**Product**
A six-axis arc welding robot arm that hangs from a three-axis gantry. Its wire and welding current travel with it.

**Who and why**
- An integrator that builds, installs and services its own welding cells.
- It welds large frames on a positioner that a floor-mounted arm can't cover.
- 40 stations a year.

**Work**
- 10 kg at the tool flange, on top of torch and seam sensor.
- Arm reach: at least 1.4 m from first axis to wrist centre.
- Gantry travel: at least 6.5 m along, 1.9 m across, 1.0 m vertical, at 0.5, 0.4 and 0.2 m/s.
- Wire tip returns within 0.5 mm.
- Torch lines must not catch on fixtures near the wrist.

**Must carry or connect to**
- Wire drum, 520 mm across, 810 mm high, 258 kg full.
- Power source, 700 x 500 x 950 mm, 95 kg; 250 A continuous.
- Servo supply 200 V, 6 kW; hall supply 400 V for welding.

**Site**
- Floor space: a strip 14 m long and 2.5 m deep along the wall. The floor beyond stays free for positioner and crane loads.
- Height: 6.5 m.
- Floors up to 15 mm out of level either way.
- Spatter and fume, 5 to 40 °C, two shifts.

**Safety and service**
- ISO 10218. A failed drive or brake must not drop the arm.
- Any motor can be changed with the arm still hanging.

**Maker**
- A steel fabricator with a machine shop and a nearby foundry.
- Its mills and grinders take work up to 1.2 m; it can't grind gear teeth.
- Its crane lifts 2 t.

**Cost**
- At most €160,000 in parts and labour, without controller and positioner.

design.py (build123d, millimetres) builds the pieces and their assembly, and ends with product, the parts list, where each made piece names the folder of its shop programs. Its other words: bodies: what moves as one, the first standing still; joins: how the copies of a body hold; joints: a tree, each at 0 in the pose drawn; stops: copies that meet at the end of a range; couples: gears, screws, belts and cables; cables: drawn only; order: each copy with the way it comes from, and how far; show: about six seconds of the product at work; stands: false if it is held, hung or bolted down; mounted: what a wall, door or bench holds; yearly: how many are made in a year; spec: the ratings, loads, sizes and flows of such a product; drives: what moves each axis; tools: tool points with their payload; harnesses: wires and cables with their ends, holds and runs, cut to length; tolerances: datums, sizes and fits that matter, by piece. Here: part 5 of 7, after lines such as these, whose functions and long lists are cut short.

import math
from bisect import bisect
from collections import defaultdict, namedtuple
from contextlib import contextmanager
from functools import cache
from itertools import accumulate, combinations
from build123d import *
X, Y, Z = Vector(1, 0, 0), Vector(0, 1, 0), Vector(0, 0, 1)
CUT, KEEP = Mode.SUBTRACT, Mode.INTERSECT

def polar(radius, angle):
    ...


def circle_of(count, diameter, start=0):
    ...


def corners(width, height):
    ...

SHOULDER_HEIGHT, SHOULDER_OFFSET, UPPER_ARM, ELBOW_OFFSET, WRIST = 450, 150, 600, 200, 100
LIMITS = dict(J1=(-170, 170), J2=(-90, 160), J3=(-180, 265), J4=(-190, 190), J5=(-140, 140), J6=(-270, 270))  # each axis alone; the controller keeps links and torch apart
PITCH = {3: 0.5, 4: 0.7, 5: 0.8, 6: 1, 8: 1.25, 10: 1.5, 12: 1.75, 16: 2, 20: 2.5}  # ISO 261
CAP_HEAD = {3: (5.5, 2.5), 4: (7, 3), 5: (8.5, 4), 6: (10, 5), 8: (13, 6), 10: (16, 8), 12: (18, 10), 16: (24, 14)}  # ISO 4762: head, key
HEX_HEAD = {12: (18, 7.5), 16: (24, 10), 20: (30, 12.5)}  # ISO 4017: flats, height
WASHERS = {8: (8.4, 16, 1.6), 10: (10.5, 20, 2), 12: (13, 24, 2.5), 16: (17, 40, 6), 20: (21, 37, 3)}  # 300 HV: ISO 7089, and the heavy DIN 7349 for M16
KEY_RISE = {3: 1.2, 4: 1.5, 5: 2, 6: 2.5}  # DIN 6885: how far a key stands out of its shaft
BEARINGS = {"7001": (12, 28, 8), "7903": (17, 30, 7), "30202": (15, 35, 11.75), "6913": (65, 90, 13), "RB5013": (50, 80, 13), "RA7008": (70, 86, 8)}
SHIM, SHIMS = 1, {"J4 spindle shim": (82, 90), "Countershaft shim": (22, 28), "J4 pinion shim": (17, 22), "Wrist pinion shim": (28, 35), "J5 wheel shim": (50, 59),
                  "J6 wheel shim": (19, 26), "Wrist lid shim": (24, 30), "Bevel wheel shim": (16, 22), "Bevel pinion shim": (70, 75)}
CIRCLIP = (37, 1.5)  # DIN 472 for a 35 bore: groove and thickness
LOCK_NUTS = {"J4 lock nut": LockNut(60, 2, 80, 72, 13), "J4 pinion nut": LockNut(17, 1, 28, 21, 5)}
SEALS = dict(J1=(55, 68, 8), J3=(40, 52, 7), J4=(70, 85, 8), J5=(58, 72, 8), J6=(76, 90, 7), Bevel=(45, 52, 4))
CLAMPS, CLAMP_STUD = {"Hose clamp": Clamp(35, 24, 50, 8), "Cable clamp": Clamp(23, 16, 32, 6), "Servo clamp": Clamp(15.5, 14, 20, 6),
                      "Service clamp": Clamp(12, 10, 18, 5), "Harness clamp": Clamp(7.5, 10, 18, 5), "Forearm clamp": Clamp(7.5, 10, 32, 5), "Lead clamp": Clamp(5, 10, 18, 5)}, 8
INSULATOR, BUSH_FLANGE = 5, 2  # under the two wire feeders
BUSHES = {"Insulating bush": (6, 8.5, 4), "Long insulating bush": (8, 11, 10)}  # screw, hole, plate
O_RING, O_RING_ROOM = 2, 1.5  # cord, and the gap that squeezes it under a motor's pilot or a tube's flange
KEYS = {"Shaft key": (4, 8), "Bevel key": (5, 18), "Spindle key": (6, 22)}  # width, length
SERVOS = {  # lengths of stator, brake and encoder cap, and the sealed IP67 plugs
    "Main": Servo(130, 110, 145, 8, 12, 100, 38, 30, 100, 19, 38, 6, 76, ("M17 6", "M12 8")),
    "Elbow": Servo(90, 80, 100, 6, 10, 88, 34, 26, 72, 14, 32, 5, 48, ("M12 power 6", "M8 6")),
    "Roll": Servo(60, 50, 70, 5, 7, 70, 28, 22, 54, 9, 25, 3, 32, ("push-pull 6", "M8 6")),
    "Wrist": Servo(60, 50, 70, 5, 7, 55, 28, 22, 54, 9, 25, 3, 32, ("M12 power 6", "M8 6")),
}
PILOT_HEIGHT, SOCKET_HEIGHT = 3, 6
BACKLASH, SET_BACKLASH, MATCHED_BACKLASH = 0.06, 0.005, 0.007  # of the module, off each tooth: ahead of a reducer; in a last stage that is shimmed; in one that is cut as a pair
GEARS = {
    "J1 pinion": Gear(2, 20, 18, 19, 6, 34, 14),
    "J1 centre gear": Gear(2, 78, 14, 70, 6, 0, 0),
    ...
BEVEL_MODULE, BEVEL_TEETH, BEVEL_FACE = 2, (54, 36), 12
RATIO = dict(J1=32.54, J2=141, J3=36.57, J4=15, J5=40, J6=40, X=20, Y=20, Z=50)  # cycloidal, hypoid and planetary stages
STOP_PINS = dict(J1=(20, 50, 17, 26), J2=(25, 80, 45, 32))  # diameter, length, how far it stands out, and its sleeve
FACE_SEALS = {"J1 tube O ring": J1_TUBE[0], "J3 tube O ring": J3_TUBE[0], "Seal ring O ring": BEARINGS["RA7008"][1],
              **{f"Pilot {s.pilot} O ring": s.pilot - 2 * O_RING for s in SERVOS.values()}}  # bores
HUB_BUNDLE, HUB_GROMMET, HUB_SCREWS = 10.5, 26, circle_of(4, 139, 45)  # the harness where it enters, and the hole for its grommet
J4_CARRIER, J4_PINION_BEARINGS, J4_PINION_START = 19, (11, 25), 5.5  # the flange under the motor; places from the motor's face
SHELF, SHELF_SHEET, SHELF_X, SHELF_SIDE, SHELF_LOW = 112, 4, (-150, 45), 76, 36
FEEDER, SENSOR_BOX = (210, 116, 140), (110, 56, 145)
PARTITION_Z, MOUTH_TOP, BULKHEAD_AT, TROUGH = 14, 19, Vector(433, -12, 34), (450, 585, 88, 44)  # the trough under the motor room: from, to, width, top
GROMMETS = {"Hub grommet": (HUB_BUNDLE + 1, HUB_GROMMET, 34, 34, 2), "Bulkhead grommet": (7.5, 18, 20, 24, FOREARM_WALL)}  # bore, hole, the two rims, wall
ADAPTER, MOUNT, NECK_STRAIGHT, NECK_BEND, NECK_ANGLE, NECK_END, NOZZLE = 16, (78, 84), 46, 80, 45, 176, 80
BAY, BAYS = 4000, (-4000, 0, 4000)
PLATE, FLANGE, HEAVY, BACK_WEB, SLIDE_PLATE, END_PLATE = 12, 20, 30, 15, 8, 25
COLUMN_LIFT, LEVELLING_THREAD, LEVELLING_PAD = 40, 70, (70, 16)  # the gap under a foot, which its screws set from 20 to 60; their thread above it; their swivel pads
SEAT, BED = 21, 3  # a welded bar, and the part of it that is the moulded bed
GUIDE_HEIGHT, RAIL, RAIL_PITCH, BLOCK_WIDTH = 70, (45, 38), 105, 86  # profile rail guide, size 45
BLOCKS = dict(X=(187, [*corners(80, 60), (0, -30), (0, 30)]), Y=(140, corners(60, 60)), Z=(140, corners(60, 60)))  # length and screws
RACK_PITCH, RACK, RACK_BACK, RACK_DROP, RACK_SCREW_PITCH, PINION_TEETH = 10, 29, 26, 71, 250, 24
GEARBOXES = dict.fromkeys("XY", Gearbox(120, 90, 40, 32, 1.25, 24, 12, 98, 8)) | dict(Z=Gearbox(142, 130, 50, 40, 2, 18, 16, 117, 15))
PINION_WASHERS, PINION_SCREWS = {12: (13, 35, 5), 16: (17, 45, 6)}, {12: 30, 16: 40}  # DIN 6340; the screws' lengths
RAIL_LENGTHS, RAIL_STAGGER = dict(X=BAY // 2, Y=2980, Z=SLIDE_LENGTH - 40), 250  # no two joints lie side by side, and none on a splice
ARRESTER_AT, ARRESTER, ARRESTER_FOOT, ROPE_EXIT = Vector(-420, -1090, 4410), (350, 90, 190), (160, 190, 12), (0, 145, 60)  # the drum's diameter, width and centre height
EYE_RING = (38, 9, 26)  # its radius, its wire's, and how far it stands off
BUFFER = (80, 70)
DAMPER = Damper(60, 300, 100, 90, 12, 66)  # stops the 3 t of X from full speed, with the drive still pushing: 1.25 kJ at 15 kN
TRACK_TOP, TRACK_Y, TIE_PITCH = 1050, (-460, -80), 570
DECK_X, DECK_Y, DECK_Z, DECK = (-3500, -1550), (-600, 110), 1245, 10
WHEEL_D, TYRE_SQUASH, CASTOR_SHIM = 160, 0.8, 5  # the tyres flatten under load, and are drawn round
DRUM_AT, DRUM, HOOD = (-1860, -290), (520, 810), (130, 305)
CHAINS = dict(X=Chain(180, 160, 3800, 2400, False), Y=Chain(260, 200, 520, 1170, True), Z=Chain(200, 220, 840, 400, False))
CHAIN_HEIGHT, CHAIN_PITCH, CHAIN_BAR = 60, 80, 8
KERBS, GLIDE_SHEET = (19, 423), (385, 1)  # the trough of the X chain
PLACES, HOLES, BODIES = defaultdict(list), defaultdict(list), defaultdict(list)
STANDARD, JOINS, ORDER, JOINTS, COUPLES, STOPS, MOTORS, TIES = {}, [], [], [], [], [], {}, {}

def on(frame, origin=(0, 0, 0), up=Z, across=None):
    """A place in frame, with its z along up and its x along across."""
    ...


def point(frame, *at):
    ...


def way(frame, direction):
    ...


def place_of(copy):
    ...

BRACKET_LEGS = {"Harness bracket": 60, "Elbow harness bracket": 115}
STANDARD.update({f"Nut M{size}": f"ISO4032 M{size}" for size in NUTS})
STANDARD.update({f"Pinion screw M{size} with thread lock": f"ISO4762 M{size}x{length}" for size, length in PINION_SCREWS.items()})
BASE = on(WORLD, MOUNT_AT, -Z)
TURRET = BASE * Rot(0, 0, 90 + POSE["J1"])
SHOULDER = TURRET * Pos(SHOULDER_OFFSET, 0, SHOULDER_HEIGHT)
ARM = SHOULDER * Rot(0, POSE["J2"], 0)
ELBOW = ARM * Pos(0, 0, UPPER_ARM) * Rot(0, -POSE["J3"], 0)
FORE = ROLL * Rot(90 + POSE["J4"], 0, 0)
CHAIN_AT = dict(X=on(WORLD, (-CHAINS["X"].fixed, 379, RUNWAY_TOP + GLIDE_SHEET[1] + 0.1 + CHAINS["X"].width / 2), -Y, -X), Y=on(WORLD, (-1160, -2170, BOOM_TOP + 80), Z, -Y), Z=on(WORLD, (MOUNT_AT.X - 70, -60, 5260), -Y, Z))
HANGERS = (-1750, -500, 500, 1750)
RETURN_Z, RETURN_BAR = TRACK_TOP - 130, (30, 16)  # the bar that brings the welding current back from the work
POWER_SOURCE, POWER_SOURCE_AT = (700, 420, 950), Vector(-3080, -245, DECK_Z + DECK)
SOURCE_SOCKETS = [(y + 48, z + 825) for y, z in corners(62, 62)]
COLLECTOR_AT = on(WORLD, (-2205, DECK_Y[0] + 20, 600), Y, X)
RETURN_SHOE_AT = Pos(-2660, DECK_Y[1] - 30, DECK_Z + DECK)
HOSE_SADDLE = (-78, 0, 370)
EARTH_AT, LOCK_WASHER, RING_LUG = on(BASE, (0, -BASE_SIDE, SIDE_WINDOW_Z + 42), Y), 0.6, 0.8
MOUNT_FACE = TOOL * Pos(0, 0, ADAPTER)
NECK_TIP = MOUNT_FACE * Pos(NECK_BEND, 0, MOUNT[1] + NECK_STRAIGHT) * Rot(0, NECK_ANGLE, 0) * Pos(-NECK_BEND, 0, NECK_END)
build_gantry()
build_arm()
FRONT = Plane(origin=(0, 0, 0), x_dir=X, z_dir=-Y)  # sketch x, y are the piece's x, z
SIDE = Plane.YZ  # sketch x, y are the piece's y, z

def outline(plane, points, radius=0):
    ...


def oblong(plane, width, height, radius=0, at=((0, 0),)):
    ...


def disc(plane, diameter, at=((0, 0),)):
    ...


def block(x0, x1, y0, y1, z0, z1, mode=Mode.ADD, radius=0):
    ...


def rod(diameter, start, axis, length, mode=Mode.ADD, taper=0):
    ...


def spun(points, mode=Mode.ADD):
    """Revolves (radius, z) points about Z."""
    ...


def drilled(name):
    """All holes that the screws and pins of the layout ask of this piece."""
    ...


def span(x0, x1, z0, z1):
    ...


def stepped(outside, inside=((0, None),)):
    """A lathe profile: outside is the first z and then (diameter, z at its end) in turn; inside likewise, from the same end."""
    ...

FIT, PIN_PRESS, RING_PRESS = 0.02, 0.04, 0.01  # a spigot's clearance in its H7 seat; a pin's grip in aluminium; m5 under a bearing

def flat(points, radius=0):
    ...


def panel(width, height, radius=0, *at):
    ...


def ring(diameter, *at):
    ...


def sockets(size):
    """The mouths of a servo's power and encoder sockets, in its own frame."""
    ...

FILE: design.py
def make_rack(k):
    half, module, lean = RAIL_LENGTHS[k] / 2, RACK_PITCH / math.pi, math.tan(math.radians(20))
    teeth = [(x + RACK_PITCH / 2 + s * (RACK_PITCH / 4 + y * lean), y) for x in range(-int(half), int(half), RACK_PITCH) for s, y in ((-1, 1.25 * module), (-1, -module), (1, -module), (1, 1.25 * module))]
    with BuildPart() as p:
        extrude(flat([(-half, 1.25 * module), *teeth, (half, 1.25 * module), (half, RACK_BACK), (-half, RACK_BACK)]), RACK, Z)
        drilled(f"{k} rack")
    return p.part


def rail_section(play=0):
    w, h = RAIL[0] / 2 + play, RAIL[1] + play
    side = [(w, -play), (w, 10), (w - 5, 15), (w - 5, 22 - play), (w, 27 - play), (w, h - 3), (w - 3, h)]
    return outline(SIDE, side + [(-y, z) for y, z in reversed(side)])


def make_rail(k):
    with BuildPart() as p:
        extrude(rail_section(), RAIL_LENGTHS[k] / 2, both=True)
        drilled(f"{k} rail")
    return p.part


def make_bed(k, part):
    """A flat with a shoulder to lay the rail or rack against."""
    front, shoulder = (-RAIL[0] / 2 - 3, RAIL[0] / 2) if part == "rail" else (-3, RACK_BACK)
    with BuildPart() as p:
        extrude(outline(SIDE, [(front, -BED), (shoulder + 10, -BED), (shoulder + 10, 5), (shoulder, 5), (shoulder, 0), (front, 0)]), RAIL_LENGTHS[k] / 2, both=True)
        drilled(f"{k} {part} bed")
    return p.part


def make_glide_sheet():
    with BuildPart() as p:
        extrude(panel(BAY, GLIDE_SHEET[0]), GLIDE_SHEET[1], Z)
    return p.part


def make_guide_block(k):
    length, width = BLOCKS[k][0], BLOCK_WIDTH
    with BuildPart() as p:
        block(20 - length / 2, length / 2 - 20, -width / 2, width / 2, 9.5, GUIDE_HEIGHT)
        block(-length / 2, length / 2, 1 - width / 2, width / 2 - 1, 10.5, GUIDE_HEIGHT - 6)
        extrude(rail_section(0.03), length, both=True, mode=CUT)
        drilled(f"{k} guide block")
    return p.part


def make_energy_chain(k, run):
    """Side bands and cross bars of one run, with its end link; the bend belongs to one of the two."""
    c, moving, half = CHAINS[k], run == "moving", CHAIN_HEIGHT / 2
    length, z, bent = (c.moving, 2 * c.radius, c.bend_moves) if moving else (c.fixed, 0, not c.bend_moves)
    count = round(math.pi * c.radius / CHAIN_PITCH)
    links = [Pos(-x, z) for x in range(CHAIN_PITCH // 2, length - 100, CHAIN_PITCH)] + [Pos(0, c.radius) * Rot(0, 0, 180 * (i + 0.5) / count) * Pos(0, -c.radius) for i in range(count * bent)]
    floor = 1 if moving and not c.bend_moves else -1
    with BuildPart() as p:
        with BuildSketch(FRONT.offset(c.width / 2 - 12)):
            if bent:
                with Locations((0, c.radius)):
                    Circle(c.radius + half)
                    Circle(c.radius - half, mode=CUT)
                    Rectangle(2 * c.radius, 4 * c.radius, align=(Align.MAX, Align.CENTER), mode=CUT)
            Polygon(*span(-length, 0 if bent else -0.5, z - half, z + half), align=None)
            with Locations(*(link * Pos(30, s * half) for link in links for s in (-1, 1))):
                Rectangle(5, 40, mode=CUT)
        extrude(amount=12)
        mirror(about=FRONT)
        with BuildSketch(FRONT):
            with Locations(*(link * Pos(0, s * (half - 6)) for link in links for s in (-1, 1))):
                Rectangle(CHAIN_LIDS[k], CHAIN_BAR)
            with Locations((40 - length, z + floor * (half - CHAIN_BAR / 2))):
                Rectangle(80, CHAIN_BAR)
            with Locations((8 - length, z)):
                Rectangle(16, CHAIN_HEIGHT)
        extrude(amount=c.width / 2 - 12, both=True)
        if k == "Y":  # two raised strips run over its lids
            with BuildSketch(FRONT.offset(-40), FRONT.offset(40)):
                with Locations(*(link * Pos(0, (half - 2) * (1 if moving and link.position.X < 0 else -1)) for link in links if link.position.X < 0 or link.position.Y > half)):
                    Rectangle(CHAIN_LIDS[k] - 8, 3)
            extrude(amount=15, both=True)
        rod(STRAIN_RELIEF[k], (-length, 0, z), X, 16, CUT)
        drilled(f"{k} energy chain {run} run")
    return p.part


STRAIN_RELIEF = dict(X=38, Y=29, Z=24)  # bores of the clamps in the end links
CHAIN_LIDS = dict(X=44, Y=64, Z=44)


# ================================================================ Other bought units
def make_gantry_buffer():
    diameter, height = BUFFER
    with BuildPart() as p:
        rod(diameter, (0, 0, 0), Z, height)
        fillet(p.edges().group_by(Axis.Z)[-1], diameter / 10)
        drilled("Gantry buffer")
    return p.part


def make_hydraulic_buffer():
    """Drawn with its plunger out, as one body"""
    d, length, stroke, flange, plate, _ = DAMPER
    with BuildPart() as p:
        extrude(panel(flange, flange, 8), plate)
        spun(stepped([1, (d, length - stroke - 20), (28, length - 15), (d - 10, length)]))
        drilled("Hydraulic buffer")
    return p.part


def make_levelling_screw():
    """A spindle with a square for the spanner, and a captive pad on its ball end."""
    d, height = LEVELLING_PAD
    with BuildPart() as p:
        spun([(0, -LEVELLING_THREAD), (10, -LEVELLING_THREAD), (10, COLUMN_LIFT - height), (18, COLUMN_LIFT - height), (d / 2, COLUMN_LIFT - height / 2), (d / 2, COLUMN_LIFT), (0, COLUMN_LIFT)])
        extrude(oblong(Plane.XY.offset(-LEVELLING_THREAD), 12, 12, 2), -12)
    return p.part


def make_load_arrester():
    d, width, centre = ARRESTER
    with BuildPart() as p:
        rod(d - 14, (-width / 2, 0, centre), X, width)
        fillet(p.edges().filter_by(GeomType.CIRCLE), 16)
        rod(d, (-8, 0, centre), X, 16)  # the seam of its two shells
        rod(70, (-width / 2 - 8, 0, centre), X, width + 16)
        extrude(panel(*ARRESTER_FOOT[:2], 10), ARRESTER_FOOT[2])
        block(-25, 25, -85, 85, 0, 60)
        rod(30, ROPE_EXIT, Z, 80)
        drilled("Load arrester")
    return p.part


def make_stop_buffer(joint):
    pin, _, height, outer = STOP_PINS[joint]
    return make_sleeve(pin - 0.8, outer, height - 1)


def make_grommet(name):
    bore, d, lip, rim, wall = GROMMETS[name]
    with BuildPart() as p:
        spun(stepped([-3, (lip, 0), (d, wall), (rim, wall + 3)], [(bore, None)]))
    return p.part


def make_lifting_eye():
    radius, wire, height = EYE_RING
    with BuildPart() as p:
        spun(shank(20, 24) + [(28, 0), (28, 16), (20, 30), (0, 30)])
        with Locations((0, radius, height)):
            Torus(radius, wire)
    return p.part


def make_eye_bolt():
    with BuildPart() as p:
        spun(shank(8, 13) + [(10, 0), (10, 3), (6, 6), (0, 6)])
        with Locations(Pos(0, 0, 18.5) * Rot(0, 90, 0)):
            Torus(14, 4)
    return p.part


def make_wire_feeder():
    length, width, height = FEEDER
    z = ELBOW_OFFSET - SHELF - INSULATOR
    with BuildPart() as p:
        block(-length / 2, length / 2, -width / 2, width / 2, 0, height)
        chamfer(p.edges().filter_by(Axis.Y).group_by(Axis.Z)[-1], 24)
        fillet(p.edges().group_by(Axis.Y)[0] + p.edges().group_by(Axis.Y)[-1], 5)
        rod(42, (length / 2, 0, z), X, 10)
        rod(20, (-length / 2, 0, z), -X, 30)
        rod(64, (-20, width / 2, 55), Y, 50)
        rod(32, (-75, width / 2 + 14, 60), Z, 100)
        drilled("Wire feeder")
    return p.part


def make_sensor_interface_box():
    width, depth, height = SENSOR_BOX
    with BuildPart() as p:
        block(-width / 2, width / 2, -height / 2, height / 2, 0, depth, radius=6)
        fillet(p.edges().group_by(Axis.Z)[-1], 3)
        drilled("Sensor interface box")
    return p.part


def make_torch_collision_mount():
    d, length = MOUNT
    with BuildPart() as p:
        spun([(24, 0), (50, 0), (50, 6), (d / 2 - 2, 6), (d / 2 - 2, 26), (d / 2, 28), (d / 2, length - 14), (20, length), (0, length), (0, 56), (24, 56)])
        block(28, d / 2 + 6, -18, 18, 30, 68)
        drilled("Torch collision mount")
    return p.part


def make_torch_neck():
    with BuildPart() as p:
        with BuildLine(FRONT):
            straight = Line((0, 0), (0, NECK_STRAIGHT))
            bend = JernArc(straight @ 1, straight % 1, NECK_BEND, -NECK_ANGLE)
            Line(bend @ 1, bend @ 1 + (bend % 1) * NECK_END)
        sweep(disc(Plane.XY, 20))
        rod(34, (0, 0, 0), Z, 28)
        tip = (MOUNT_FACE * Pos(0, 0, MOUNT[1])).inverse() * NECK_TIP
        for back in (24, 70):
            rod(28, point(tip, 0, 0, -back), way(tip, Z), 22)
    return p.part


def make_gas_nozzle():
    with BuildPart() as p:
        spun([(0, 0), (10.5, 0), (10.5, NOZZLE - 30), (8, NOZZLE), (6.5, NOZZLE), (8.5, 30), (4, 30), (3, NOZZLE - 2), (0, NOZZLE - 2)])
    return p.part


def make_seam_sensor():
    with BuildPart() as p:
        block(-26, 40, -20, 20, 0, 6)
        extrude(outline(FRONT, [(0, 5), (50, 5), (125, 78), (125, 105), (88, 135), (0, 52)], 6), 30, both=True)
        rod(26, (100, 0, 112), X + Z, 30)
        drilled("Seam sensor")
    return p.part


def make_base_socket():
    with BuildPart() as p:
        block(-22, 22, -48, 48, 0, 5, radius=4)
        block(-21, 21, -36, 36, 5, 26, radius=5)
        block(-17, 17, -32, 32, -16, 0, radius=3)
        drilled("Base socket")
    return p.part


def make_battery_box():
    with BuildPart() as p:
        block(-58, 58, -10, 10, 0, 3, radius=4)
        block(-36, 36, -33, 33, 0, 60, radius=12)
        extrude(disc(Plane.XY.offset(60), 27, corners(30, 29)), 2)
        drilled("Battery box")
    return p.part


def make_gantry_connector_box():
    with BuildPart() as p:
        block(-40, 40, -290, 290, 0, 6)
        block(-100, 100, -250, 250, 0, 180, radius=10)
        drilled("Gantry connector box")
    return p.part


def make_signal_lamp():
    lean = Vector(*polar(1, 106), 0)
    with BuildPart() as p:
        block(-50, 50, -40, 66, 0, 6)
        rod(44, (0, 0, 0), Z, 6, CUT)
        block(-45, 45, 60, 68, 0, 70)
        rod(18, (10, 64, 40), lean, 240)
        rod(56, Vector(10, 64, 40) + lean * 235, lean, 125)
        drilled("Signal lamp")
    return p.part


def make_hose_balancer():
    with BuildPart() as p:
        rod(180, (0, -30, 100), Y, 60)
        fillet(p.edges().filter_by(GeomType.CIRCLE), 14)
        rod(46, (0, -38, 100), Y, 76)
        rod(16, (0, -44, 100), Y, 88)
        extrude(disc(FRONT, 9, [(x, z + 100) for x, z in circle_of(6, 130)]), 33, both=True)  # the screws of its covers
        block(-20, 20, -56, 56, 0, 6)
        block(-16, 16, -14, 14, 0, 20)
        rod(6, (-78, 0, 100), Z, 250)  # the rope, which swings and pays out
        extrude(disc(Plane(HOSE_SADDLE, z_dir=X + Y), 56), 12, both=True)
        extrude(disc(Plane(HOSE_SADDLE, z_dir=X + Y), CLAMPS["Hose clamp"].bore), 12, both=True, mode=CUT)
        drilled("Hose balancer")
    return p.part


def make_clamp(name):
    c = CLAMPS[name]
    with BuildPart() as p:
        with BuildSketch():
            RegularPolygon(0.8 * c.thread, 6, major_radius=False)
        extrude(amount=c.height)
        spun(shank(c.thread, CLAMP_STUD) + [(0, 0)])
        rod(c.bore + c.thread, (-c.width / 2, 0, c.height), X, c.width)
        rod(c.bore, (-c.width / 2, 0, c.height), X, c.width, CUT)
    return p.part


def make_assist_feeder():
    with BuildPart() as p:
        block(-65, 65, -55, 55, 0, 80, radius=8)
        rod(44, (0, 55, 44), Y, 65)
        rod(18, (-85, 20, 44), X, 170)
        extrude(disc(Plane.XY.offset(80), 34, [(-22, 0), (22, 0)]), 12)
        drilled("Assist feeder")
    return p.part


def make_torch_cleaner():
    with BuildPart() as p:
        block(-85, 85, -150, 150, 0, 90, radius=8)
        block(-135, -85, -130, 125, 10, 70)
        rod(60, (30, -110, 115), Y, 220)
        block(20, 60, -200, -150, 10, 40)
        extrude(flat([(-40, -190), (-10, -280), (140, -260), (100, -180)], 10), 130, Z)
        drilled("Torch cleaner")
    return p.part


def make_welding_power_source():
    length, width, height = POWER_SOURCE
    with BuildPart() as p:
        block(-length / 2, length / 2, -width / 2, width / 2, 0, height, radius=15)
        block(30 - length / 2, length / 2 - 30, -width / 2 - 40, width / 2 + 40, 0, 6)
        block(10 - length / 2, length / 2 - 10, 10 - width / 2, width / 2 - 10, 0, height - 10, CUT)
        extrude(oblong(SIDE.offset(length / 2), 70, 12, 0, [(y, z) for y in (-45, 45) for z in range(420, 760, 30)]), -4, mode=CUT)
        front = SIDE.offset(length / 2)
        with BuildSketch(front):  # the seam round its front panel
            with Locations((0, height / 2 - 10)):
                Rectangle(width - 50, height - 70)
                Rectangle(width - 56, height - 76, mode=CUT)
        extrude(amount=-2, mode=CUT)
        extrude(disc(front, 38, SOURCE_SOCKETS), SOCKET_HEIGHT)
        with Locations(*(Pos(x, y, height + 14) * Rot(0, 90, 0) for x, y in corners(length - 60, width - 160))):
            Torus(16, 4)
        drilled("Welding power source")
    return p.part


def make_wire_drum():
    r, h = DRUM[0] / 2, DRUM[1]
    with BuildPart() as p:
        spun([(0, 0), (r, 0), (r, 25), (r - 4, 28), (r - 4, h - 45), (r, h - 42), (r, h), (r - 9, h), (r - 9, 8), (0, 8)])
        for angle in (-47, 133):  # a bail handle hangs from a clip on each side
            side = Plane((*polar(r - 2, angle), h - 120), (*polar(1, angle + 90), 0), (*polar(1, angle), 0))
            with BuildSketch(side):
                RectangleRounded(104, 120, 18)
                RectangleRounded(92, 108, 12, mode=CUT)
            extrude(amount=6)
            extrude(oblong(side.offset(-5), 44, 20, 3, [(0, 57)]), 13)
    return p.part


def make_wire_coil():
    with BuildPart() as p:
        spun(span(190, DRUM[0] / 2 - 9.5, 8, 680))
    return p.part


def make_drum_ring():
    r, h = DRUM[0] / 2, DRUM[1]
    with BuildPart() as p:
        spun([(r, h - 42), (r + 6, h - 42), (r + 6, h - 36), (r + 3, h - 31), (r + 6, h - 26), (r + 6, h - 20), (r, h - 20)])
    return p.part


def make_conductor_feed_box():
    with BuildPart() as p:
        block(-205, 205, -42, 42, -85, 22)
        fillet(p.edges().filter_by(Axis.X), 10)
        block(-205, 205, -20, 20, -25, 25, CUT)
        drilled("Conductor feed box")
    return p.part


def make_drum_hood():
    r, (top, h) = DRUM[0] / 2, HOOD
    with BuildPart() as p:
        spun([(r + 1, -18), (r + 4, -18), (r + 4, 4), (r - 18, 4), (top / 2, h), (12, h), (12, h + 45), (4, h + 45), (4, h - 4), (top / 2 - 3, h - 4), (r - 21, 0), (r + 1, 0)])
    return p.part


def make_wheel_fork():
    drop = DECK_Z - TRACK_TOP - WHEEL_D / 2
    with BuildPart() as p:
        block(-90, 90, -42, 42, 0, 7, radius=8)
        extrude(outline(FRONT, [(-60, 3), (60, 3), (20, drop + 20), (-20, drop + 20)]), 28, both=True)
        block(-70, 70, -20.1, 20.1, 8, 200, CUT)
        rod(20, (0, -32, drop), Y, 64)
        drilled("Wheel fork")
    return p.part


def make_trolley_wheel():
    with BuildPart() as p:
        spun(stepped([-20, (WHEEL_D + 2 * TYRE_SQUASH, 20)], [(20.1, None)]))
    return p.part


def make_conductor_bar():
    with BuildPart() as p:
        block(-BAY / 2, BAY / 2, -20, 20, 120, 170)
        extrude(oblong(SIDE, 8, 4, 0, [(y, z) for y in (-20, 20) for z in (136, 154)]), BAY / 2, both=True, mode=CUT)
        for x in HANGERS:
            block(x - 15, x + 45, -20, 20, 0, 6)
            block(x - 15, x + 15, -12, 12, 0, 120)
            block(x + 22, x + 38, -3.5, 3.5, 0, 6, CUT, 3.4)
        drilled("Conductor bar")
    return p.part


def make_current_collector():
    reach, rise = TRACK_Y[0] - COLLECTOR_AT.position.Y, TRACK_TOP - 330.1 - COLLECTOR_AT.position.Z
    with BuildPart() as p:
        block(0, 45, -45, 45, 0, 6)
        block(20, 45, -15, 15, 0, reach + 12)
        extrude(outline(Plane.XY.offset(reach - 12), [(20, -15), (330, 40 - rise), (330, 70 - rise), (20, 15)]), 24, Z)
        block(230, 450, -rise, 50 - rise, reach - 18, reach + 18)
        with BuildLine(Plane.XY.offset(20)):  # the lead of each shoe hangs in a loop
            Line((26, 10), (26, 300))
            ThreePointArc((26, 300), (66, 340), (106, 300))
            FilletPolyline((106, 300), (106, 0), (40, 0), radius=40)
        sweep(disc(Plane((26, 10, 20), z_dir=Y), 10))
        mirror(about=SIDE)
        drilled("Current collector")
    return p.part


def make_return_bar():
    width, height = RETURN_BAR
    with BuildPart() as p:
        block(-BAY / 2, BAY / 2, -width / 2, width / 2, 0, height)
        for x in HANGERS:
            block(x - 15, x + 15, -32, 0, 0, 6)
            block(x - 8, x + 8, -27.5, -20.5, 0, 6, CUT, 3.4)
        drilled("Return bar")
    return p.part


def make_return_shoe():
    at = RETURN_SHOE_AT.position
    y, z = TRACK_Y[1] + 50.1 + RETURN_BAR[1] - at.Y, RETURN_Z - at.Z
    with BuildPart() as p:
        block(-45, 45, -20, 20, 0, 6, radius=5)
        extrude(outline(SIDE, [(-20, 0), (45, 0), (45, z + 12), (y, z + 12), (y, z - 12), (70, z - 12), (70, 40), (-20, 40)]), 20, both=True)
        block(-50, 50, y, y + 25, z - 14, z + 14)
        drilled("Return shoe")
    return p.part


def make_ball_castor():
    with BuildPart() as p:
        spun(stepped([0, (50, 55)]))
        rod(28, (0, 0, 55), Z, 9.5, taper=45)  # the ball
        drilled("Ball castor")
    return p.part


# ================================================================ Standard parts
def hex_socket(flats, z, depth):
    with BuildSketch(Plane.XY.offset(z)) as sketch:
        RegularPolygon(flats / 2, 6, major_radius=False)
    extrude(sketch.sketch, -depth, mode=CUT)


def shank(size, length):
    return [(0, -length), (size / 2 - 0.45, -length), (size / 2, 0.45 - length), (size / 2, 0)]


def make_cap_screw(size, length):
    head, key = CAP_HEAD[size]
    with BuildPart() as p:
        spun(shank(size, length) + [(head / 2, 0), (head / 2, 0.9 * size), (head / 2 - 0.1 * size, size), (0, size)])
        hex_socket(key, size, 0.55 * size)
    return p.part


def make_button_screw(size, length):
    with BuildPart() as p:
        spun(shank(size, length) + [(0.95 * size, 0), (0.95 * size, 0.1 * size), (0.75 * size, 0.36 * size), (0.4 * size, 0.55 * size), (0, 0.55 * size)])
        hex_socket(2.5, 0.55 * size, 1.3)
    return p.part


def make_set_screw(size, length):
    with BuildPart() as p:
        spun(shank(size, length) + [(0, 0)])
        hex_socket(size / 2, 0, 0.4 * size)
    return p.part


def make_shoulder_screw():
    with BuildPart() as p:
        spun(shank(12, 18) + [(8, 0), (8, FLANGE + 0.2), (12, FLANGE + 0.2), (12, FLANGE + 11), (0, FLANGE + 11)])
        hex_socket(8, FLANGE + 11, 6)
    return p.part


def make_insulating_bush(name):
    size, d, plate = BUSHES[name]
    with BuildPart() as p:
        rod(2 * size + 2, (0, 0, 0), Z, BUSH_FLANGE)
        rod(d - 0.1, (0, 0, 0), -Z, plate - 0.5)
        rod(size + 0.2, (0, 0, -plate), Z, plate + BUSH_FLANGE, CUT)
    return p.part


def make_face_seal(name):
    with BuildPart() as p:
        with Locations((0, 0, O_RING_ROOM / 2)):
            Torus((FACE_SEALS[name] + O_RING) / 2, O_RING / 2)
    return p.part


def make_hex_bolt(size, length):
    flats, height = HEX_HEAD[size]
    with BuildPart() as p:
        with BuildSketch():
            RegularPolygon(flats / 2, 6, major_radius=False)
        extrude(amount=height)
        spun(shank(size, length) + [(0, 0)])
    return p.part

def make_sleeve(bore, outer, length):
    with BuildPart() as p:
        spun(stepped([0, (outer, length)], [(bore, None)]))
    return p.part


def make_shim(name):
    bore, outer = SHIMS[name]
    return make_sleeve(bore + 0.1, outer - 0.1, SHIM)


def make_circlip():
    groove, thickness = CIRCLIP
    with BuildPart() as p:
        extrude(ring(groove), thickness, Z)
        extrude(ring(groove - 6, (-0.5, 0)), thickness, Z, mode=CUT)
        extrude(ring(5, (-14.5, -5), (-14.5, 5)), thickness, Z)
        extrude(ring(2.5, (-14.5, -5), (-14.5, 5)), thickness, Z, mode=CUT)
        block(-groove, 0, -3, 3, 0, thickness, CUT)
    return p.part


def make_nut(size, flats, height):
    with BuildPart() as p:
        with BuildSketch():
            RegularPolygon(flats / 2, 6, major_radius=False)
            Circle(size / 2, mode=CUT)
        extrude(amount=height)
    return p.part


def make_dowel(d, length):
    lead = d / 10
    with BuildPart() as p:
        spun([(0, 0), (d / 2 - lead, 0), (d / 2, lead), (d / 2, length - lead), (d / 2 - lead, length), (0, length)])
    return p.part


def make_diamond_pin(d, length):
    """Relieved along x, so that it only keeps the piece from turning."""
    shank_end, relief = 4 * d // 3, [(0, -0.7), (0.7, -0.7), (0.7, 0.7), (0, 0.7), (0.37, 0)]
    with BuildPart() as p:
        spun(stepped([0, (d + PIN_PRESS, shank_end - 0.5), (d - FIT, length)]))
        for s in (-1, 1):
            extrude(outline(Plane.XY.offset(shank_end), [(s * x * d, y * d) for x, y in relief][::s]), length, Z, mode=CUT)
    return p.part


def make_lock_nut(name):
    n = LOCK_NUTS[name]
    with BuildPart() as p:
        spun(stepped([0, (n.outer, n.length - n.pitch), (n.nose, n.length)], [(n.thread, None)]))
        with PolarLocations(n.outer / 2, 4):
            Box(3 * n.pitch, 3.5 * n.pitch, 3 * n.length, mode=CUT)
    return p.part


def make_key(name):
    # Tapped into a P9 seat, which is drawn at the key's width and listed as a press fit
    width, length = KEYS[name]
    with BuildPart() as p:
        with BuildSketch(Plane.XY.offset(KEY_RISE[width] - width)):
            SlotOverall(length, width)
        extrude(amount=width)
    return p.part


def make_bearing_ring(kind, which):
    """The balls or rollers are a ridge on the outer ring, which runs in the inner one's raceway"""
    bore, outer, width = BEARINGS[kind]
    race, shield = (bore + 0.32 * (outer - bore)) / 2, (bore + 0.7 * (outer - bore)) / 2
    raceway = [(race, 0.3 * width), *((race - 0.08 * (outer - bore), f * width) for f in (0.35, 0.65)), (race, 0.7 * width)]
    with BuildPart() as p:
        if which == "inner":
            spun([(bore / 2, 0), (race, 0), *raceway, (race, width), (bore / 2, width)])
        else:
            spun([(race + FIT, 0.3), (shield, 0.3), (shield, 0), (outer / 2, 0), (outer / 2, width), (shield, width), (shield, width - 0.3), (race + FIT, width - 0.3), *((r + FIT, z) for r, z in raceway[::-1])])
    return p.part


def make_lip_seal(joint):
    # Drawn as fitted; free, its rubber skin is 0.3 larger than the seat and its lip 1 smaller than the shaft
    shaft, outer, width = SEALS[joint]
    a, b, skin = shaft / 2, outer / 2, (outer - shaft) / 10
    with BuildPart() as p:
        spun([(a + skin, 0), (b, 0), (b, width), (b - skin, width), (b - skin, skin), (a + 2 * skin, skin), (a + 1.5 * skin, width - 1), (a, width - 1), (a, width - 2)])
    return p.part


# ================================================================ Materials, finishes and what is bought
STONE = "#857d6c paint"
YELLOW, ORANGE, GREY, DARK, BLACK = "#e8c840 paint", "#e0a028 paint", "#6f777c paint", "#3a4246 paint", "#1c1d1f paint"
S235, A356, GEAR_STEEL = "mild steel S235", "aluminium A356", "case-hardening steel 16MnCr5"
MADE = [
    (A356, DARK, "Base"),
    (A356, YELLOW, "Turret, Upper arm, Elbow housing, Forearm"),
    (A356, STONE, "Wrist housing, Wrist body"),
    ("aluminium 6061-T6", YELLOW, "J4 bearing cap, Wrist motor plate"),
    ("aluminium 6061-T6", STONE, "J6 seal ring, Wrist lid, Wrist disc"),
    ("aluminium 6061-T6", "aluminium", "J4 pinion carrier"),
    *((GEAR_STEEL if g.backlash == BACKLASH else "alloy steel 42CrMo4", "steel", name) for name, g in GEARS.items()),
    ("alloy steel 42CrMo4", "blackened steel", "J4 spindle, J5 hub, J6 cross shaft, Tool flange, Shaft washer"),
    ("steel C45", "blackened steel", "J1 cable tube, J3 cable tube, J6 cable tube, J4 spacer"),
    ("phenolic laminate", "#3b2a1e plastic", "Torch insulator"),
    ("acetal (POM)", "black plastic", "Assist insulator, Feeder insulator, Flange liner"),
    ("PA12", YELLOW, "J2 motor cover, J3 motor cover"),
    ("PA12", "#555d63 paint", "J4 motor cover, Base side cover"),
    ("PA12", DARK, "Battery dome"),
    ("aluminium 5052-H32", YELLOW, "J2 hub cover, J3 hub cover, Forearm hatch"),
    ("aluminium 5052-H32", BLACK, "Elbow back plate"),
    ("steel DC01", "zinc steel", "Harness bracket, J5 bearing keeper"),
    ("FR4", "green", "Encoder backup board"),
    ("structural steel S355", ORANGE, "Carriage plate"),
    (S235, BLACK, "Feeder shelf, Hose bracket, Connector plate"),
    (S235, GREY, "Column wall, Column cap, Column head, Buttress cheek, Buttress plate, Runway flange, Runway back web, Runway front web, Runway end plate, "
                 "Runway nut bar, Runway diaphragm, X wide seat, X narrow seat, Guard post, Guard pipe, Chain anchor, Chain kerb, Stop lug, Stop gusset"),
    (S235, DARK, "Column foot, Track beam, Track bearer, Track post, Track saddle, Track fishplate, Stop bar"),
    (S235, "#8a8a84 paint", "Track tie"),
    (S235, ORANGE, "Boom top, Boom bottom, Boom guide web, Boom side web, Boom root web, Boom diaphragm, Boom root flange, Boom end plate, "
                   "Y wide seat, Y narrow seat, Z wide seat, Z narrow seat, Saddle plate, Saddle spacer, Lift plate, Slide foot, Slide cap, Slide side, Slide front, Slide back, "
                   "Chain support, Chain shelf, Chain cheek, Chain mast, Chain pad, Chain driver, Cable hood, Service hanger, Cleaner arm, Cleaner plate, Hose post, Post flange, Post lug, "
                   "Tow eye, Tow link, Trolley deck, Trolley beam, Trolley guide plate, Collector arm, Railing post, Railing top, Railing bar, Hose arm, Hose arm end, "
                   "Jack block, Boom gusset, Shelf brace, Eye pad, Post nut bar, Tow bar, Guide rib, Collector gusset, "
                   "Shelf flange, Arrester arm, Arrester seat, Striker block, Striker pad"),
    ("steel DC01", "zinc steel", "Elbow harness bracket"),
]
PIECES = {name: {"folder": name.lower().replace(" ", "_"), "material": material, "finish": finish} for material, finish, names in MADE for name in names.split(", ")}
PIECES.update({name: {"bought": code, "finish": "zinc steel" if "4017" in code else "blackened steel"} for name, code in STANDARD.items()})


def buy(name, sold_as, kilograms, finish="steel", material="steel", thread=None):
    tapped = [{"male": False, "d": h.d, "pitch": PITCH[h.d], "from": list(h.at), "to": list(Vector(h.at) - Vector(h.axis) * h.thread)} for h in HOLES[name] if h.thread]
    if thread:
        male, d, pitch, end = thread
        tapped.append({"male": male, "d": d, "pitch": pitch, "from": [0, 0, 0], "to": [0, 0, end]})
    PIECES[name] = {"bought": sold_as, "grams": round(1000 * kilograms, 1), "finish": finish, "material": material, **({"threads": tapped} if tapped else {})}


for size, rating, masses in (
        ("Main", "2 kW, 6.4 N m, 130 flange, with 8 N m brake", (5.2, 1.7, 0.3, 2.4)), ("Elbow", "0.75 kW, 2.4 N m, 90 flange, with 3 N m brake", (2.1, 0.7, 0.2, 0.9)),
        ("Roll", "0.4 kW, 1.27 N m, 60 flange, with 1.3 N m brake", (0.9, 0.4, 0.1, 0.3)), ("Wrist", "0.2 kW, 0.64 N m, 60 flange, with 1.3 N m brake", (0.6, 0.4, 0.1, 0.2))):
    for part, finish, kilograms in zip(("stator", "brake", "encoder", "rotor"), (BLACK, BLACK, "#c8323a plastic", "steel"), masses):
        buy(f"{size} servo {part}", f"AC servo motor 200 V {rating} and absolute encoder", kilograms, finish)
for joint, model, masses in (("J1", "RV-50C, hollow", (5.6, 8.3, 0.7)), ("J2", "RV-80N", (3.2, 5.8, 0.3)), ("J3", "RV-27C, hollow", (3.5, 4.6, 0.4))):
    for part, finish, kilograms in zip(("case", "carrier", "input gear"), ("blackened steel", "steel", "steel"), masses):
        buy(f"{joint} reducer {part}", f"cycloidal reducer {model}, {RATIO[joint]}:1, with angular contact main bearings and seals", kilograms, finish)
    buy(f"{joint} O ring", PIECES[f"{joint} reducer case"]["bought"], 0.003, "black rubber", "rubber FKM")
for joint in ("J4", "J5", "J6"):
    for part, kilograms in (("wheel", 0.38 if joint == "J6" else 0.25), ("pinion", 0.06 if joint == "J4" else 0.26)):
        buy(f"{joint} hypoid {part}", f"hypoid reducer set {RATIO[joint]}:1 for {joint}, hardened and lapped", kilograms,
            thread=(True, *LOCK_NUTS["J4 pinion nut"][:2], 7) if (joint, part) == ("J4", "pinion") else None)
for part, kilograms in (("wheel", 0.6), ("pinion", 0.45)):
    buy(f"J6 bevel {part}", f"bevel {part}, module {BEVEL_MODULE}, {BEVEL_TEETH[part == 'pinion']} teeth, case hardened and lapped", kilograms, material=GEAR_STEEL)
for kind, sold_as, kilograms in (("7001", "angular contact ball bearing", 0.02), ("7903", "angular contact ball bearing", 0.017), ("30202", "tapered roller bearing", 0.055),
                                 ("6913", "sealed thin-section ball bearing", 0.21), ("RB5013", "crossed roller bearing", 0.27), ("RA7008", "crossed roller bearing", 0.1)):
    for which, share in (("inner", 0.35), ("outer", 0.65)):
        buy(f"Bearing {kind} {which} ring", "{} {}, {} x {} x {}".format(sold_as, kind, *BEARINGS[kind]), share * kilograms)
for name, (bore, outer) in SHIMS.items():
    buy(name, f"pack of hardened shim rings {bore} x {outer}, {SHIM} thick, picked to size", (outer ** 2 - bore ** 2) * 6.2e-6)
buy("Circlip", "circlip DIN 472, 35 x 1.5", 0.004, "blackened steel", "spring steel")
PIECES["Circlip"]["flexible"] = True
for joint, sizes in SEALS.items():
    buy(f"{joint} lip seal", "radial shaft seal DIN 3760, {} x {} x {}".format(*sizes), (sizes[1] ** 2 - sizes[0] ** 2) * sizes[2] * 1e-6, "black rubber", "rubber FKM")
for name, (width, length) in KEYS.items():
    buy(name, f"parallel key DIN 6885 A {width} x {width} x {length}", width * width * length * 7.5e-6)
for k, chain in CHAINS.items():
    metres = RAIL_LENGTHS[k] / 1000
    guide = f"profile rail roller guide size 45 with long blocks, C 116 kN, {metres} m" if k == "X" else f"profile rail guide HGH45, {metres} m"
    buy(f"{k} rail", guide, 10.4 * metres)
    buy(f"{k} guide block", guide, 4 if k == "X" else 2.7)
    for part, kilograms in (("rail", 0.4), ("rack", 0.3)):
        buy(f"{k} {part} bed", f"steel-filled epoxy casting resin, poured under the {k} {part}", kilograms * metres, "#4b4f52 plastic", "resin")
    buy(f"{k} rack", f"rack and pinion set, pitch {RACK_PITCH}, hardened and ground, {metres} m", 5.9 * metres, "blackened steel")
    buy(f"{k} rack pinion", f"rack and pinion set, pitch {RACK_PITCH}, hardened and ground, {metres} m", 0.8)
    for part, finish, kilograms in (("housing", DARK, 7), ("output", "steel", 3), ("sun", "steel", 0.5)):
        buy(f"{k} gearbox {part}", f"planetary gearbox size {GEARBOXES[k].size}, {RATIO[k]}:1, with a splined shaft and a long neck on tapered roller bearings, {GEARBOXES[k].radial} kN radial, for {k}",
            kilograms * (GEARBOXES[k].size / 120) ** 2, finish)
    for run, length in (("fixed", chain.fixed), ("moving", chain.moving)):
        buy(f"{k} energy chain {run} run", f"energy chain {chain.width} x {CHAIN_HEIGHT}, radius {chain.radius}, with end clamps", 0.004 * length + 1, "#555b5e plastic", "PA6-GF30")
TORCH = "MIG torch 350 A with 45 degree neck, and collision mount with an endless swivel for the cable"
buy("Torch collision mount", TORCH, 0.9, "#55554f paint", "aluminium")
buy("Torch neck", TORCH, 0.5, "#4a4640 paint", "copper")
buy("Gas nozzle", TORCH, 0.1, "#d9bfa5 paint", "copper")
buy("Seam sensor", "laser seam sensor 24 V 8 W with bracket", 0.7, "#77776f paint", "aluminium")
buy("Wire feeder", "four-roll wire feeder 42 V 100 W with gas valve", 5.5, "#38292a paint", "aluminium")
buy("Sensor interface box", "seam sensor interface 24 V 10 W", 0.7, "#dcd8c8 plastic", "ABS")
buy("Assist feeder", "assist wire feeder 24 V 40 W", 2.5, BLACK, "aluminium")
buy("Torch cleaner", "torch cleaning station 24 V 60 W with reamer, wire cutter and tray", 11, "#7b7f7a paint", "aluminium")
buy("Welding power source", "MIG power source 400 V, 350 A, with torch cooler", 95, "#4f86a6 paint")
buy("Wire drum", "drum of welding wire 1.2, 250 kg", 8, "#b9a88c paint", "card")
buy("Wire coil", "drum of welding wire 1.2, 250 kg", 250, "copper")
buy("Drum ring", "lever clamp ring for a 520 drum", 0.4, "zinc steel")
buy("Glide sheet", "self-adhesive stainless glide sheet for energy chains, {} x {}, 4 m".format(*GLIDE_SHEET), 12, "stainless steel", "stainless steel 304")
buy("Lifting eye", "swivel lifting point M20, 2 t", 0.9, ORANGE, thread=(True, 20, PITCH[20], -24))
buy("Eye bolt", "eye bolt DIN 580, M8", 0.06, "zinc steel", thread=(True, 8, PITCH[8], -13))
buy("Load arrester", "retractable load arrester 750 kg, foot mounted, with 8 mm rope and hook; locks at 0.5 m/s and brakes with 14 kN", 22, "#a9a69c paint", "aluminium")
buy("Boom root bed", "steel-filled epoxy casting resin, poured on the boom's root flange", 2.2, "#4b4f52 plastic", "resin")
buy("Levelling screw", f"steel levelling foot M20 with swivel pad {LEVELLING_PAD[0]}, 45 kN", 0.6, "zinc steel", thread=(True, 20, PITCH[20], -LEVELLING_THREAD))
buy("Washer M16", "heavy washer DIN 7349, {} x {} x {}, 300 HV".format(*WASHERS[16]), 0.048, "zinc steel")
for size, (bore, outer, thickness) in PINION_WASHERS.items():
    buy(f"Pinion washer M{size}", f"hardened washer DIN 6340, {bore} x {outer} x {thickness}", (outer ** 2 - bore ** 2) * thickness * 6.2e-6, "blackened steel")
buy("Hub grommet", "slit cable grommet {} x {}".format(*GROMMETS["Hub grommet"]), 0.006, "black rubber", "rubber CR")
buy("Bulkhead grommet", "sealing cable grommet {} x {}".format(*GROMMETS["Bulkhead grommet"]), 0.004, "black rubber", "silicone")
buy("Drum hood", "drum hood 520", 2.5, "#6b7066 plastic", "HDPE")
buy("Hose balancer", "spring balancer 3 to 5 kg with hose saddle", 3.1, "#8d8c80 paint", "aluminium")
buy("Signal lamp", "LED signal lamp 24 V 3 W on a stalk", 0.7, "#dddcd2 plastic", "aluminium")
buy("Gantry connector box", "connector box for the controller's cables", 7, GREY)
buy("Base socket", "heavy-duty bulkhead socket, size 10, with coded insert", 0.15, "zinc", "aluminium")
buy("Battery box", "battery box with four alkaline C cells, 6 V", 0.35, "black plastic", "ABS")
buy("Board spacer", "tinned brass spacer 3.4 x 6 x 6", 0.001, "zinc steel", "brass")
buy("Wheel fork", "fixed castor 160, 600 kg", 2.5, ORANGE)
buy("Trolley wheel", "fixed castor 160, 600 kg", 1.2, "black rubber", "TPU")
buy("Conductor bar", "insulated conductor bar, four poles, 400 V 60 A, 4 m, with hangers", 9, "#a8453c plastic", "PVC")
buy("Conductor feed box", "line feed box for the conductor bar, 400 V 60 A", 1.5, "#9a9c94 plastic", "PVC")
buy("Current collector", "double current collector, four poles, 400 V 40 A", 2.5, "#8a8a84 paint", "aluminium")
buy("Return bar", "copper conductor bar 500 A in an insulating carrier, 4 m, with joint clamp", 9, "copper", "copper")
buy("Return shoe", "sprung copper-graphite collector shoe 400 A on an insulated bracket", 2.2, "#8a8a84 paint", "aluminium")
buy("Ball castor", "ball transfer unit 50 x 64.5, 150 kg, M20 thread", 0.8, "zinc steel")
buy("Castor shim", f"pack of shim washers 22 x 50, {CASTOR_SHIM} thick, peeled to size", 0.06, "zinc steel")
buy("Shoulder screw", "shoulder screw ISO 7379, 16 x 20, M12", 0.08, "blackened steel", thread=(True, 12, PITCH[12], -18))
for name, (size, _, plate) in BUSHES.items():
    buy(name, f"flanged insulating bush for M{size} in a plate of {plate}, glass-epoxy", size * 2e-4, "#b9b070 plastic", "FR4")
for name, bore in FACE_SEALS.items():
    buy(name, f"O-ring {bore} x {O_RING}", bore * 2e-5, "black rubber", "rubber FKM")
buy("Gantry buffer", "rubber buffer {} x {} on a steel plate, M16 thread".format(*BUFFER), 0.5, "black rubber", "rubber NR")
buy("Hydraulic buffer", f"hydraulic end buffer with rear flange, stroke {DAMPER.stroke}, 2 kJ", 4.5, "blackened steel")
for joint, (pin_d, _, height, outer) in STOP_PINS.items():
    buy(f"{joint} stop buffer", f"urethane buffer sleeve {pin_d} x {outer} x {height - 1}", (outer ** 2 - pin_d ** 2) * height * 1e-6, "black rubber", "TPU")
for name, c in CLAMPS.items():
    buy(name, f"two-part lined pipe clip {c.bore}, M{c.thread} stud", c.bore * c.width / 12000, "blackened steel", thread=(True, c.thread, PITCH[c.thread], -CLAMP_STUD))
for pin_d, length in ((6, 16), (6, 28)):
    buy(f"Diamond pin {pin_d}x{length}", f"diamond locating pin {pin_d} x {length} with press shank, hardened and ground", 5e-6 * pin_d ** 2 * length)
buy("Earth lock washer", "serrated lock washer DIN 6798 A 5.3", 0.0003, "zinc steel")
buy("Earth stud", "earthing screw M5 x 8", 0.003, "brass", "brass", (True, 5, PITCH[5], -8))
for (name, nut), kilograms in zip(LOCK_NUTS.items(), (0.2, 0.012)):
    buy(name, f"slotted lock nut M{nut.thread} x {nut.pitch}, with locking insert", kilograms, thread=(False, nut.thread, nut.pitch, nut.length))

# ================================================================ Wiring
# The controller stands in a cabinet of its own; its cables end at the connector box on the middle column.
#   200 V, three phases, from one amplifier an axis: X, Y, Z 10 A (30 peak), each by its own servo cable; J1, J2 10 A, J3 4 A, J4 2.5 A, J5, J6 1.5 A,
#     by the arm's power cable, the first base socket and the arm harness. Each motor has its earth core; the base and the middle column have earth studs.
#   24 V, 6 A, from the brake outputs: one pair a brake, beside its motor's phases. The stop circuit opens the amplifiers' contactors and these outputs.
#   5 V, 0.3 A, from the axis card: the absolute encoders of X, Y and Z, with a serial pair each.
#   24 V, 0.15 A, by the second base socket: the converter on the backup board, which gives the arm's six encoders their 5 V.
#   6 V from four cells in the base keeps the arm's encoder counts, through the backup board; four cells beside the connector box keep those of X, Y and Z.
#     Nothing else feeds the encoders' backup pins, so they warn of flat or missing cells; the controller also reads the arm's cells on a sense line.
#   The screen of each of the arm's data pairs goes by its drain wire to the encoder's case at one end, and at the other through the board and its metal spacers to the earthed base.
#   24 V, 6 A, from three of the cabinet's outputs, each fused at 3 A: lamp, assist feeder and torch cleaner, with their command and answer lines.
#   400 V, 25 A, from a 32 A breaker of the hall, by the feed box and the conductor bar: the welding power source. It gives the arc 250 A without end
#     (350 at half duty), the feeder 42 V and the sensor 24 V through the hose package. The arc's current comes back from the positioner by the work lead,
#     the return bar, its shoe and the return lead.
#   The welding link runs from the connector box through the X chain and down the hose post to the power source. Its bus starts and sets arc, wire and gas;
#     two channels of the stop circuit cut arc and feeder; the torch's collision switch, looped through feeder and power source, stops the drives.
#     A second cable brings the seam sensor's data back the same way.
#   Shielding gas comes from the hall's line at the middle column, runs beside the welding link, and passes the power source, the hose package and the feeder's valve.
ARM_JOINTS = list(LIMITS)
PHASES = {"U": "red", "V": "white", "W": "black", "PE": "green-yellow"}
BRAKE = {"BRAKE+": "orange", "BRAKE-": "blue"}
ENCODER_COLOURS = ("green", "yellow", "red", "black", "pink")
MOTOR_WIRES = dict(Main=("AWG16", 7), Elbow=("AWG18", 3), Roll=("AWG20", 2), Wrist=("AWG20", 1.2))  # and amps over a working cycle


def data_pins(joint):
    """The pins of one encoder's screened pair on the backup board."""
    k = ARM_JOINTS.index(joint)
    return {f"{joint}_DATA+": 2 * k + 1, f"{joint}_DATA-": 2 * k + 2, "SCREEN": 13 + k}


def supply_pins(joint):
    """Those of its three supply wires, on a header of their own."""
    k = ARM_JOINTS.index(joint)
    return {"+5V": 1 + k, "GND": 7 + k, "BACKUP": 13 + k}


def led(frame, *spots):
    return [list(point(frame, *spot)) for spot in spots]


def end(copy, by, at, out, frame=None, **words):
    mouth = on(frame or place_of(copy), at, out)
    return {"on": copy, "by": by, "at": list(mouth.position), "out": list(way(mouth, Z)), "row": list(way(mouth, X)), **words}


def leaves(at, out, **words):
    """A lead that goes on outside the station."""
    return {"by": "open", "at": list(at), "out": list(out), **words}


def motor_ends(joints):
    ends = {}
    for joint in joints:
        size, face, parts = MOTORS[joint]
        for role, copy, by, mouth in zip(("power", "encoder"), (parts[1 + (size == "Wrist")], parts[2]), SERVOS[size].plugs, sockets(size)):
            angled = {"exit": list(way(face, leaving.normalized()))} if (leaving := ANGLED_PLUGS.get(f"{joint} {role}")) is not None else {}
            ends[f"{joint} {role}"] = end(copy, by, (0, 0, 0), Z, face * mouth, keyed=f"sleeve marked {joint}", fitted_in_place=size == "Wrist", **angled)
    return ends


ANGLED_PLUGS = {"J1 power": -Z, "J1 encoder": -Z, "J3 power": Y * 2 - Z * 3, "J4 power": Z - Y, "J4 encoder": Z - Y * 2}  # in the motor's frame


def loose(frame, at, along):
    return {"at": list(point(frame, *at)), "along": list(way(frame, along))}


def tied(label, diameter):
    return {"tie": TIES[label], **loose(place_of(TIES[label]), (-diameter / 2, 0, BRACKET_LEGS[TIES[label].rpartition("-")[0]] - 8), Z)}


def clipped(label):
    return {"by": TIES[label], **loose(place_of(TIES[label]), (0, 0, CLAMPS[TIES[label].rpartition("-")[0]].height), X)}


def chain_holds(k):
    c = CHAINS[k]
    return {f"{k} {run}": {"by": f"{k} energy chain {run} run-1", **loose(CHAIN_AT[k], (8 - length, 0, z), X)} for run, length, z in (("fixed", c.fixed, 0), ("moving", c.moving, 2 * c.radius))}


def in_chain(k):
    c = CHAINS[k]
    return {"via": [f"{k} fixed", round(c.fixed + c.moving - 16 + math.pi * c.radius), *led(CHAIN_AT[k], (0, 0, 0), (c.radius, 0, c.radius), (0, 0, 2 * c.radius)), f"{k} moving"], "chain": True}


def sleeved(*via):
    """Outside the castings the wires lie in a closed, spatter-proof silicone sleeve."""
    return {"via": list(via), "cover": "sleeve"}


def bundled(*via):
    return {"via": list(via), "cover": "ties"}


def cable(kind, diameter, start, finish, cores):
    return {"kind": kind, "d": diameter, "from": start, "to": finish, "cores": [[net, str(a), str(b), colour, amps] for net, a, b, colour, amps in cores]}


# Through the joints the harness is all loose fine-stranded wires and thin pairs, none over 1.8 across, which bear 1000 degrees of twist a metre.
# It lies on J3's axis for 260 and is tied with J3 at the middle of its range, which leaves it 860 each way.
ARM_HARNESS = {
    "name": "Arm", "after": "Battery box-2",
    "ends": {"socket": end("Base socket-1", "heavy-duty", (0, 0, -16), -Z, amps=10, keyed="coding pins"), **motor_ends(ARM_JOINTS),
             "data": {"board": "Encoder backup board-1", "ref": "J2"}, "supply": {"board": "Encoder backup board-1", "ref": "J4"},
             "earth": end("Earth stud-2", "ring M5", (0, 0, LOCK_WASHER), Y, EARTH_AT, row=list(way(EARTH_AT, Z)))},
    "holds": {"board fork": loose(BASE, (6, 174, 134), Z - Y), "base fork": loose(BASE, (-2, 0, 90), Z), "base": tied("base", 13.5), "turret": tied("turret", 13.5), "turret fork": loose(TURRET, (-6, 7, 410), Z),
              "motor fork": loose(TURRET, (-25, 85, 490), Y), "shoulder": tied("shoulder", HUB_BUNDLE), "hub": tied("hub", HUB_BUNDLE), "elbow": tied("elbow", HUB_BUNDLE),
              "elbow fork": loose(ELBOW, (-2, 110, 4), Y), "J4 fork": loose(ELBOW, (84, 98 + J4_CARRIER, 46), X), "spindle": clipped("spindle"), "forearm": clipped("forearm"),
              "wrist fork": loose(FORE, (486, -12, 44), X + Z)},
    "runs": [["socket", 135, *led(BASE, (-30, -45, 80), (-12, -18, 55)), "base fork"],
             ["data", 60, "board fork"], ["supply", 60, "board fork"],
             bundled("board fork", 250, *led(BASE, (8, 135, 146), (5, 70, 95), (0, 25, 52)), "base fork"),
             ["socket", 160, *led(BASE, (-22, -42, 122), (-2, -65, 125), (0, -118, 122)), "earth"],
             ["base fork", 39, "base"],
             {"via": ["base", 310, "turret"], "cover": "braid"},
             sleeved("turret", 40, "turret fork", 135, *led(TURRET, (-12, 30, 470)), "motor fork"),
             sleeved("motor fork", 140, *led(TURRET, (-65, 120, 505)), "J1 power"),
             sleeved("motor fork", 150, *led(TURRET, (-55, 115, 520), (-90, 95, 520)), "J1 encoder"),
             sleeved("motor fork", 125, *led(TURRET, (-15, 145, 465)), "J2 power"),
             sleeved("motor fork", 175, *led(TURRET, (-10, 175, 470)), "J2 encoder"),
             sleeved("turret fork", 375, *led(TURRET, (5, 35, 440), (10, 62, 390), (50, 66, 330), (105, 58, 328), (120, 15, 334)), "shoulder",
                     390, *led(SHOULDER, (-40, -150, -125), (-50, -240, -60), (-5, -210, 0)), "hub"),
             {"via": ["hub", 945, *led(ARM, (-15, -100, 30), (-52, -118, 100), (-75, -135, 200), (-76, -147, 320), (-52, -150, 440), (-22, -163, 530), (-6, -178, 570), (0, -165, 596), (0, -110, 600)), "elbow"], "cover": "braid"},
             sleeved("elbow", 15, "elbow fork"),
             sleeved("elbow fork", 115, *led(ELBOW, (0, 150, -22)), "J3 power"),
             sleeved("elbow fork", 95, *led(ELBOW, (-14, 144, -6), (-22, 130, -18)), "J3 encoder"),
             sleeved("elbow fork", 120, *led(ELBOW, (14, 130, 26), (55, 120, 35)), "J4 fork"),
             sleeved("J4 fork", 75, "J4 power"),
             sleeved("J4 fork", 95, "J4 encoder"),
             sleeved("elbow fork", 210, *led(ELBOW, (10, 132, 18), (28, 104, 32), (52, 55, 31), (62, 15, 35)), "spindle", 530, *led(ELBOW, (58, 0, 150), (105, 0, 183), (235, 0, 183)), *led(FORE, BULKHEAD_AT - X * 15), "forearm"),
             sleeved("forearm", 28, "wrist fork"),
             *(sleeved("wrist fork", length, plug) for plug, length in (("J5 power", 65), ("J5 encoder", 90), ("J6 power", 65), ("J6 encoder", 70)))],
    "wires": [[f"{joint}_{net}", f"socket.{6 * k + pin}", f"{joint} power.{pin}", f"{size} PTFE 600 V {colour}", amps]
              for k, joint in enumerate(ARM_JOINTS) for pin, (net, colour) in enumerate((PHASES | BRAKE).items(), 1)
              for size, amps in [("AWG22", 0.7) if net in BRAKE else (MOTOR_WIRES[MOTORS[joint][0]][0], MOTOR_WIRES[MOTORS[joint][0]][1] * (net != "PE"))]]
             + [[net, f"supply.{pin}", f"{joint} encoder.{k + 1}", f"AWG26 PTFE {ENCODER_COLOURS[k]}", 0.08] for joint in ARM_JOINTS for k, (net, pin) in enumerate(supply_pins(joint).items(), 2)]
             + [["PE", "socket.37", "earth.1", "1.5 mm2 PTFE 600 V green-yellow"]],
    "cables": [cable("2x0.08 screened PTFE robot cable with drain wire", 1.8, "data", f"{joint} encoder",
                     [(net, pin, far, colour, 0.02) for (net, pin), far, colour in zip(data_pins(joint).items(), (1, 2, 6), (*ENCODER_COLOURS[:2], "grey"))]) for joint in ARM_JOINTS],
}
FEED_PINS = {"24V_IN": 1, "GND": 2, "CELLS": 3, "SCREEN": 4} | {f"{joint}_DATA{sign}": 15 - 2 * k + row for k, joint in enumerate(ARM_JOINTS) for row, sign in enumerate("+-")}
ENCODER_FEED = {
    "name": "Encoder feed", "after": "Battery box-2",
    "ends": {"socket": end("Base socket-2", "heavy-duty", (0, 0, -16), -Z, amps=5, keyed="coding pins"), "board": {"board": "Encoder backup board-1", "ref": "J1"}},
    "runs": [["socket", 345, *led(BASE, (32, 20, 118), (-14, 130, 148), (-27, 186, 118)), "board"]],
    "cables": [cable("16x0.14 screened cable", 5, "socket", "board", [(net, pin, pin, "grey", 0.02 if "DATA" in net else 0.15) for net, pin in FEED_PINS.items()])],
}
BATTERY_LEAD = {
    "name": "Battery lead", "after": "Battery box-2",
    "ends": {"cells": end("Battery box-2", "lead", (0, -33, 14), -Y), "board": {"board": "Encoder backup board-1", "ref": "J3"}},
    "runs": [{"via": ["cells", 345, *led(BASE, (140, 0, 78), (85, 50, 105), (22, 130, 140), (35, 182, 114)), "board"], "cover": "twisted"}],
    "wires": [["BATTERY", "cells.1", "board.1", "AWG24 red", 0.01], ["GND", "cells.2", "board.2", "AWG24 black", 0.01]],
}
ACCESSORIES = {  # cable, its diameter, amps, and the net on each pin of the plug
    "lamp": ("2x0.5 robot cable", 4.8, 0.2, {1: "24V", 3: "0V"}),
    "assist": ("4x0.75 robot cable", 6, 1.7, {1: "24V", 2: "SPEED", 3: "0V", 4: "FAULT"}),
    "cleaner": ("5x1 robot cable", 7, 2.5, {1: "24V", 2: "REAM", 3: "0V", 4: "CUT", 5: "DONE"}),
    "welder": ("8x0.25 screened robot cable", 8, 0.1, dict(enumerate(("BUS+", "BUS-", "STOP1", "STOP1_BACK", "STOP2", "STOP2_BACK", "CRASH", "CRASH_BACK"), 1))),
}
CORE_COLOURS = ("brown", "white", "blue", "black", "grey", "pink", "violet", "orange")
GANTRY_HARNESS = {
    "name": "Gantry",
    "ends": {"box": end("Gantry connector box-1", "heavy-duty", (100, -120, 92), X, amps=16), **motor_ends("XYZ"),
             "arm power": end("Base socket-1", "heavy-duty", (0, 0, 26), Z, amps=10, keyed="coding pins"), "arm signal": end("Base socket-2", "heavy-duty", (0, 0, 26), Z, amps=5, keyed="coding pins"),
             "lamp": end("Signal lamp-1", "M8 3", (-30, 68, 30), Y), "assist": end("Assist feeder-1", "M12 4", (-46, 55, 40), Y), "cleaner": end("Torch cleaner-1", "M12 power 5", (-55, 150, 50), Y),
             **{name: end("Welding power source-1", by, (POWER_SOURCE[0] / 2 + SOCKET_HEIGHT, *spot), X) for name, by, spot in zip(("welder", "seam data", "gas"), ("M12 8", "M12 4", "fitting"), SOURCE_SOCKETS[1:])},
             "hall gas": leaves((350, 1300, 3942), -Y)},
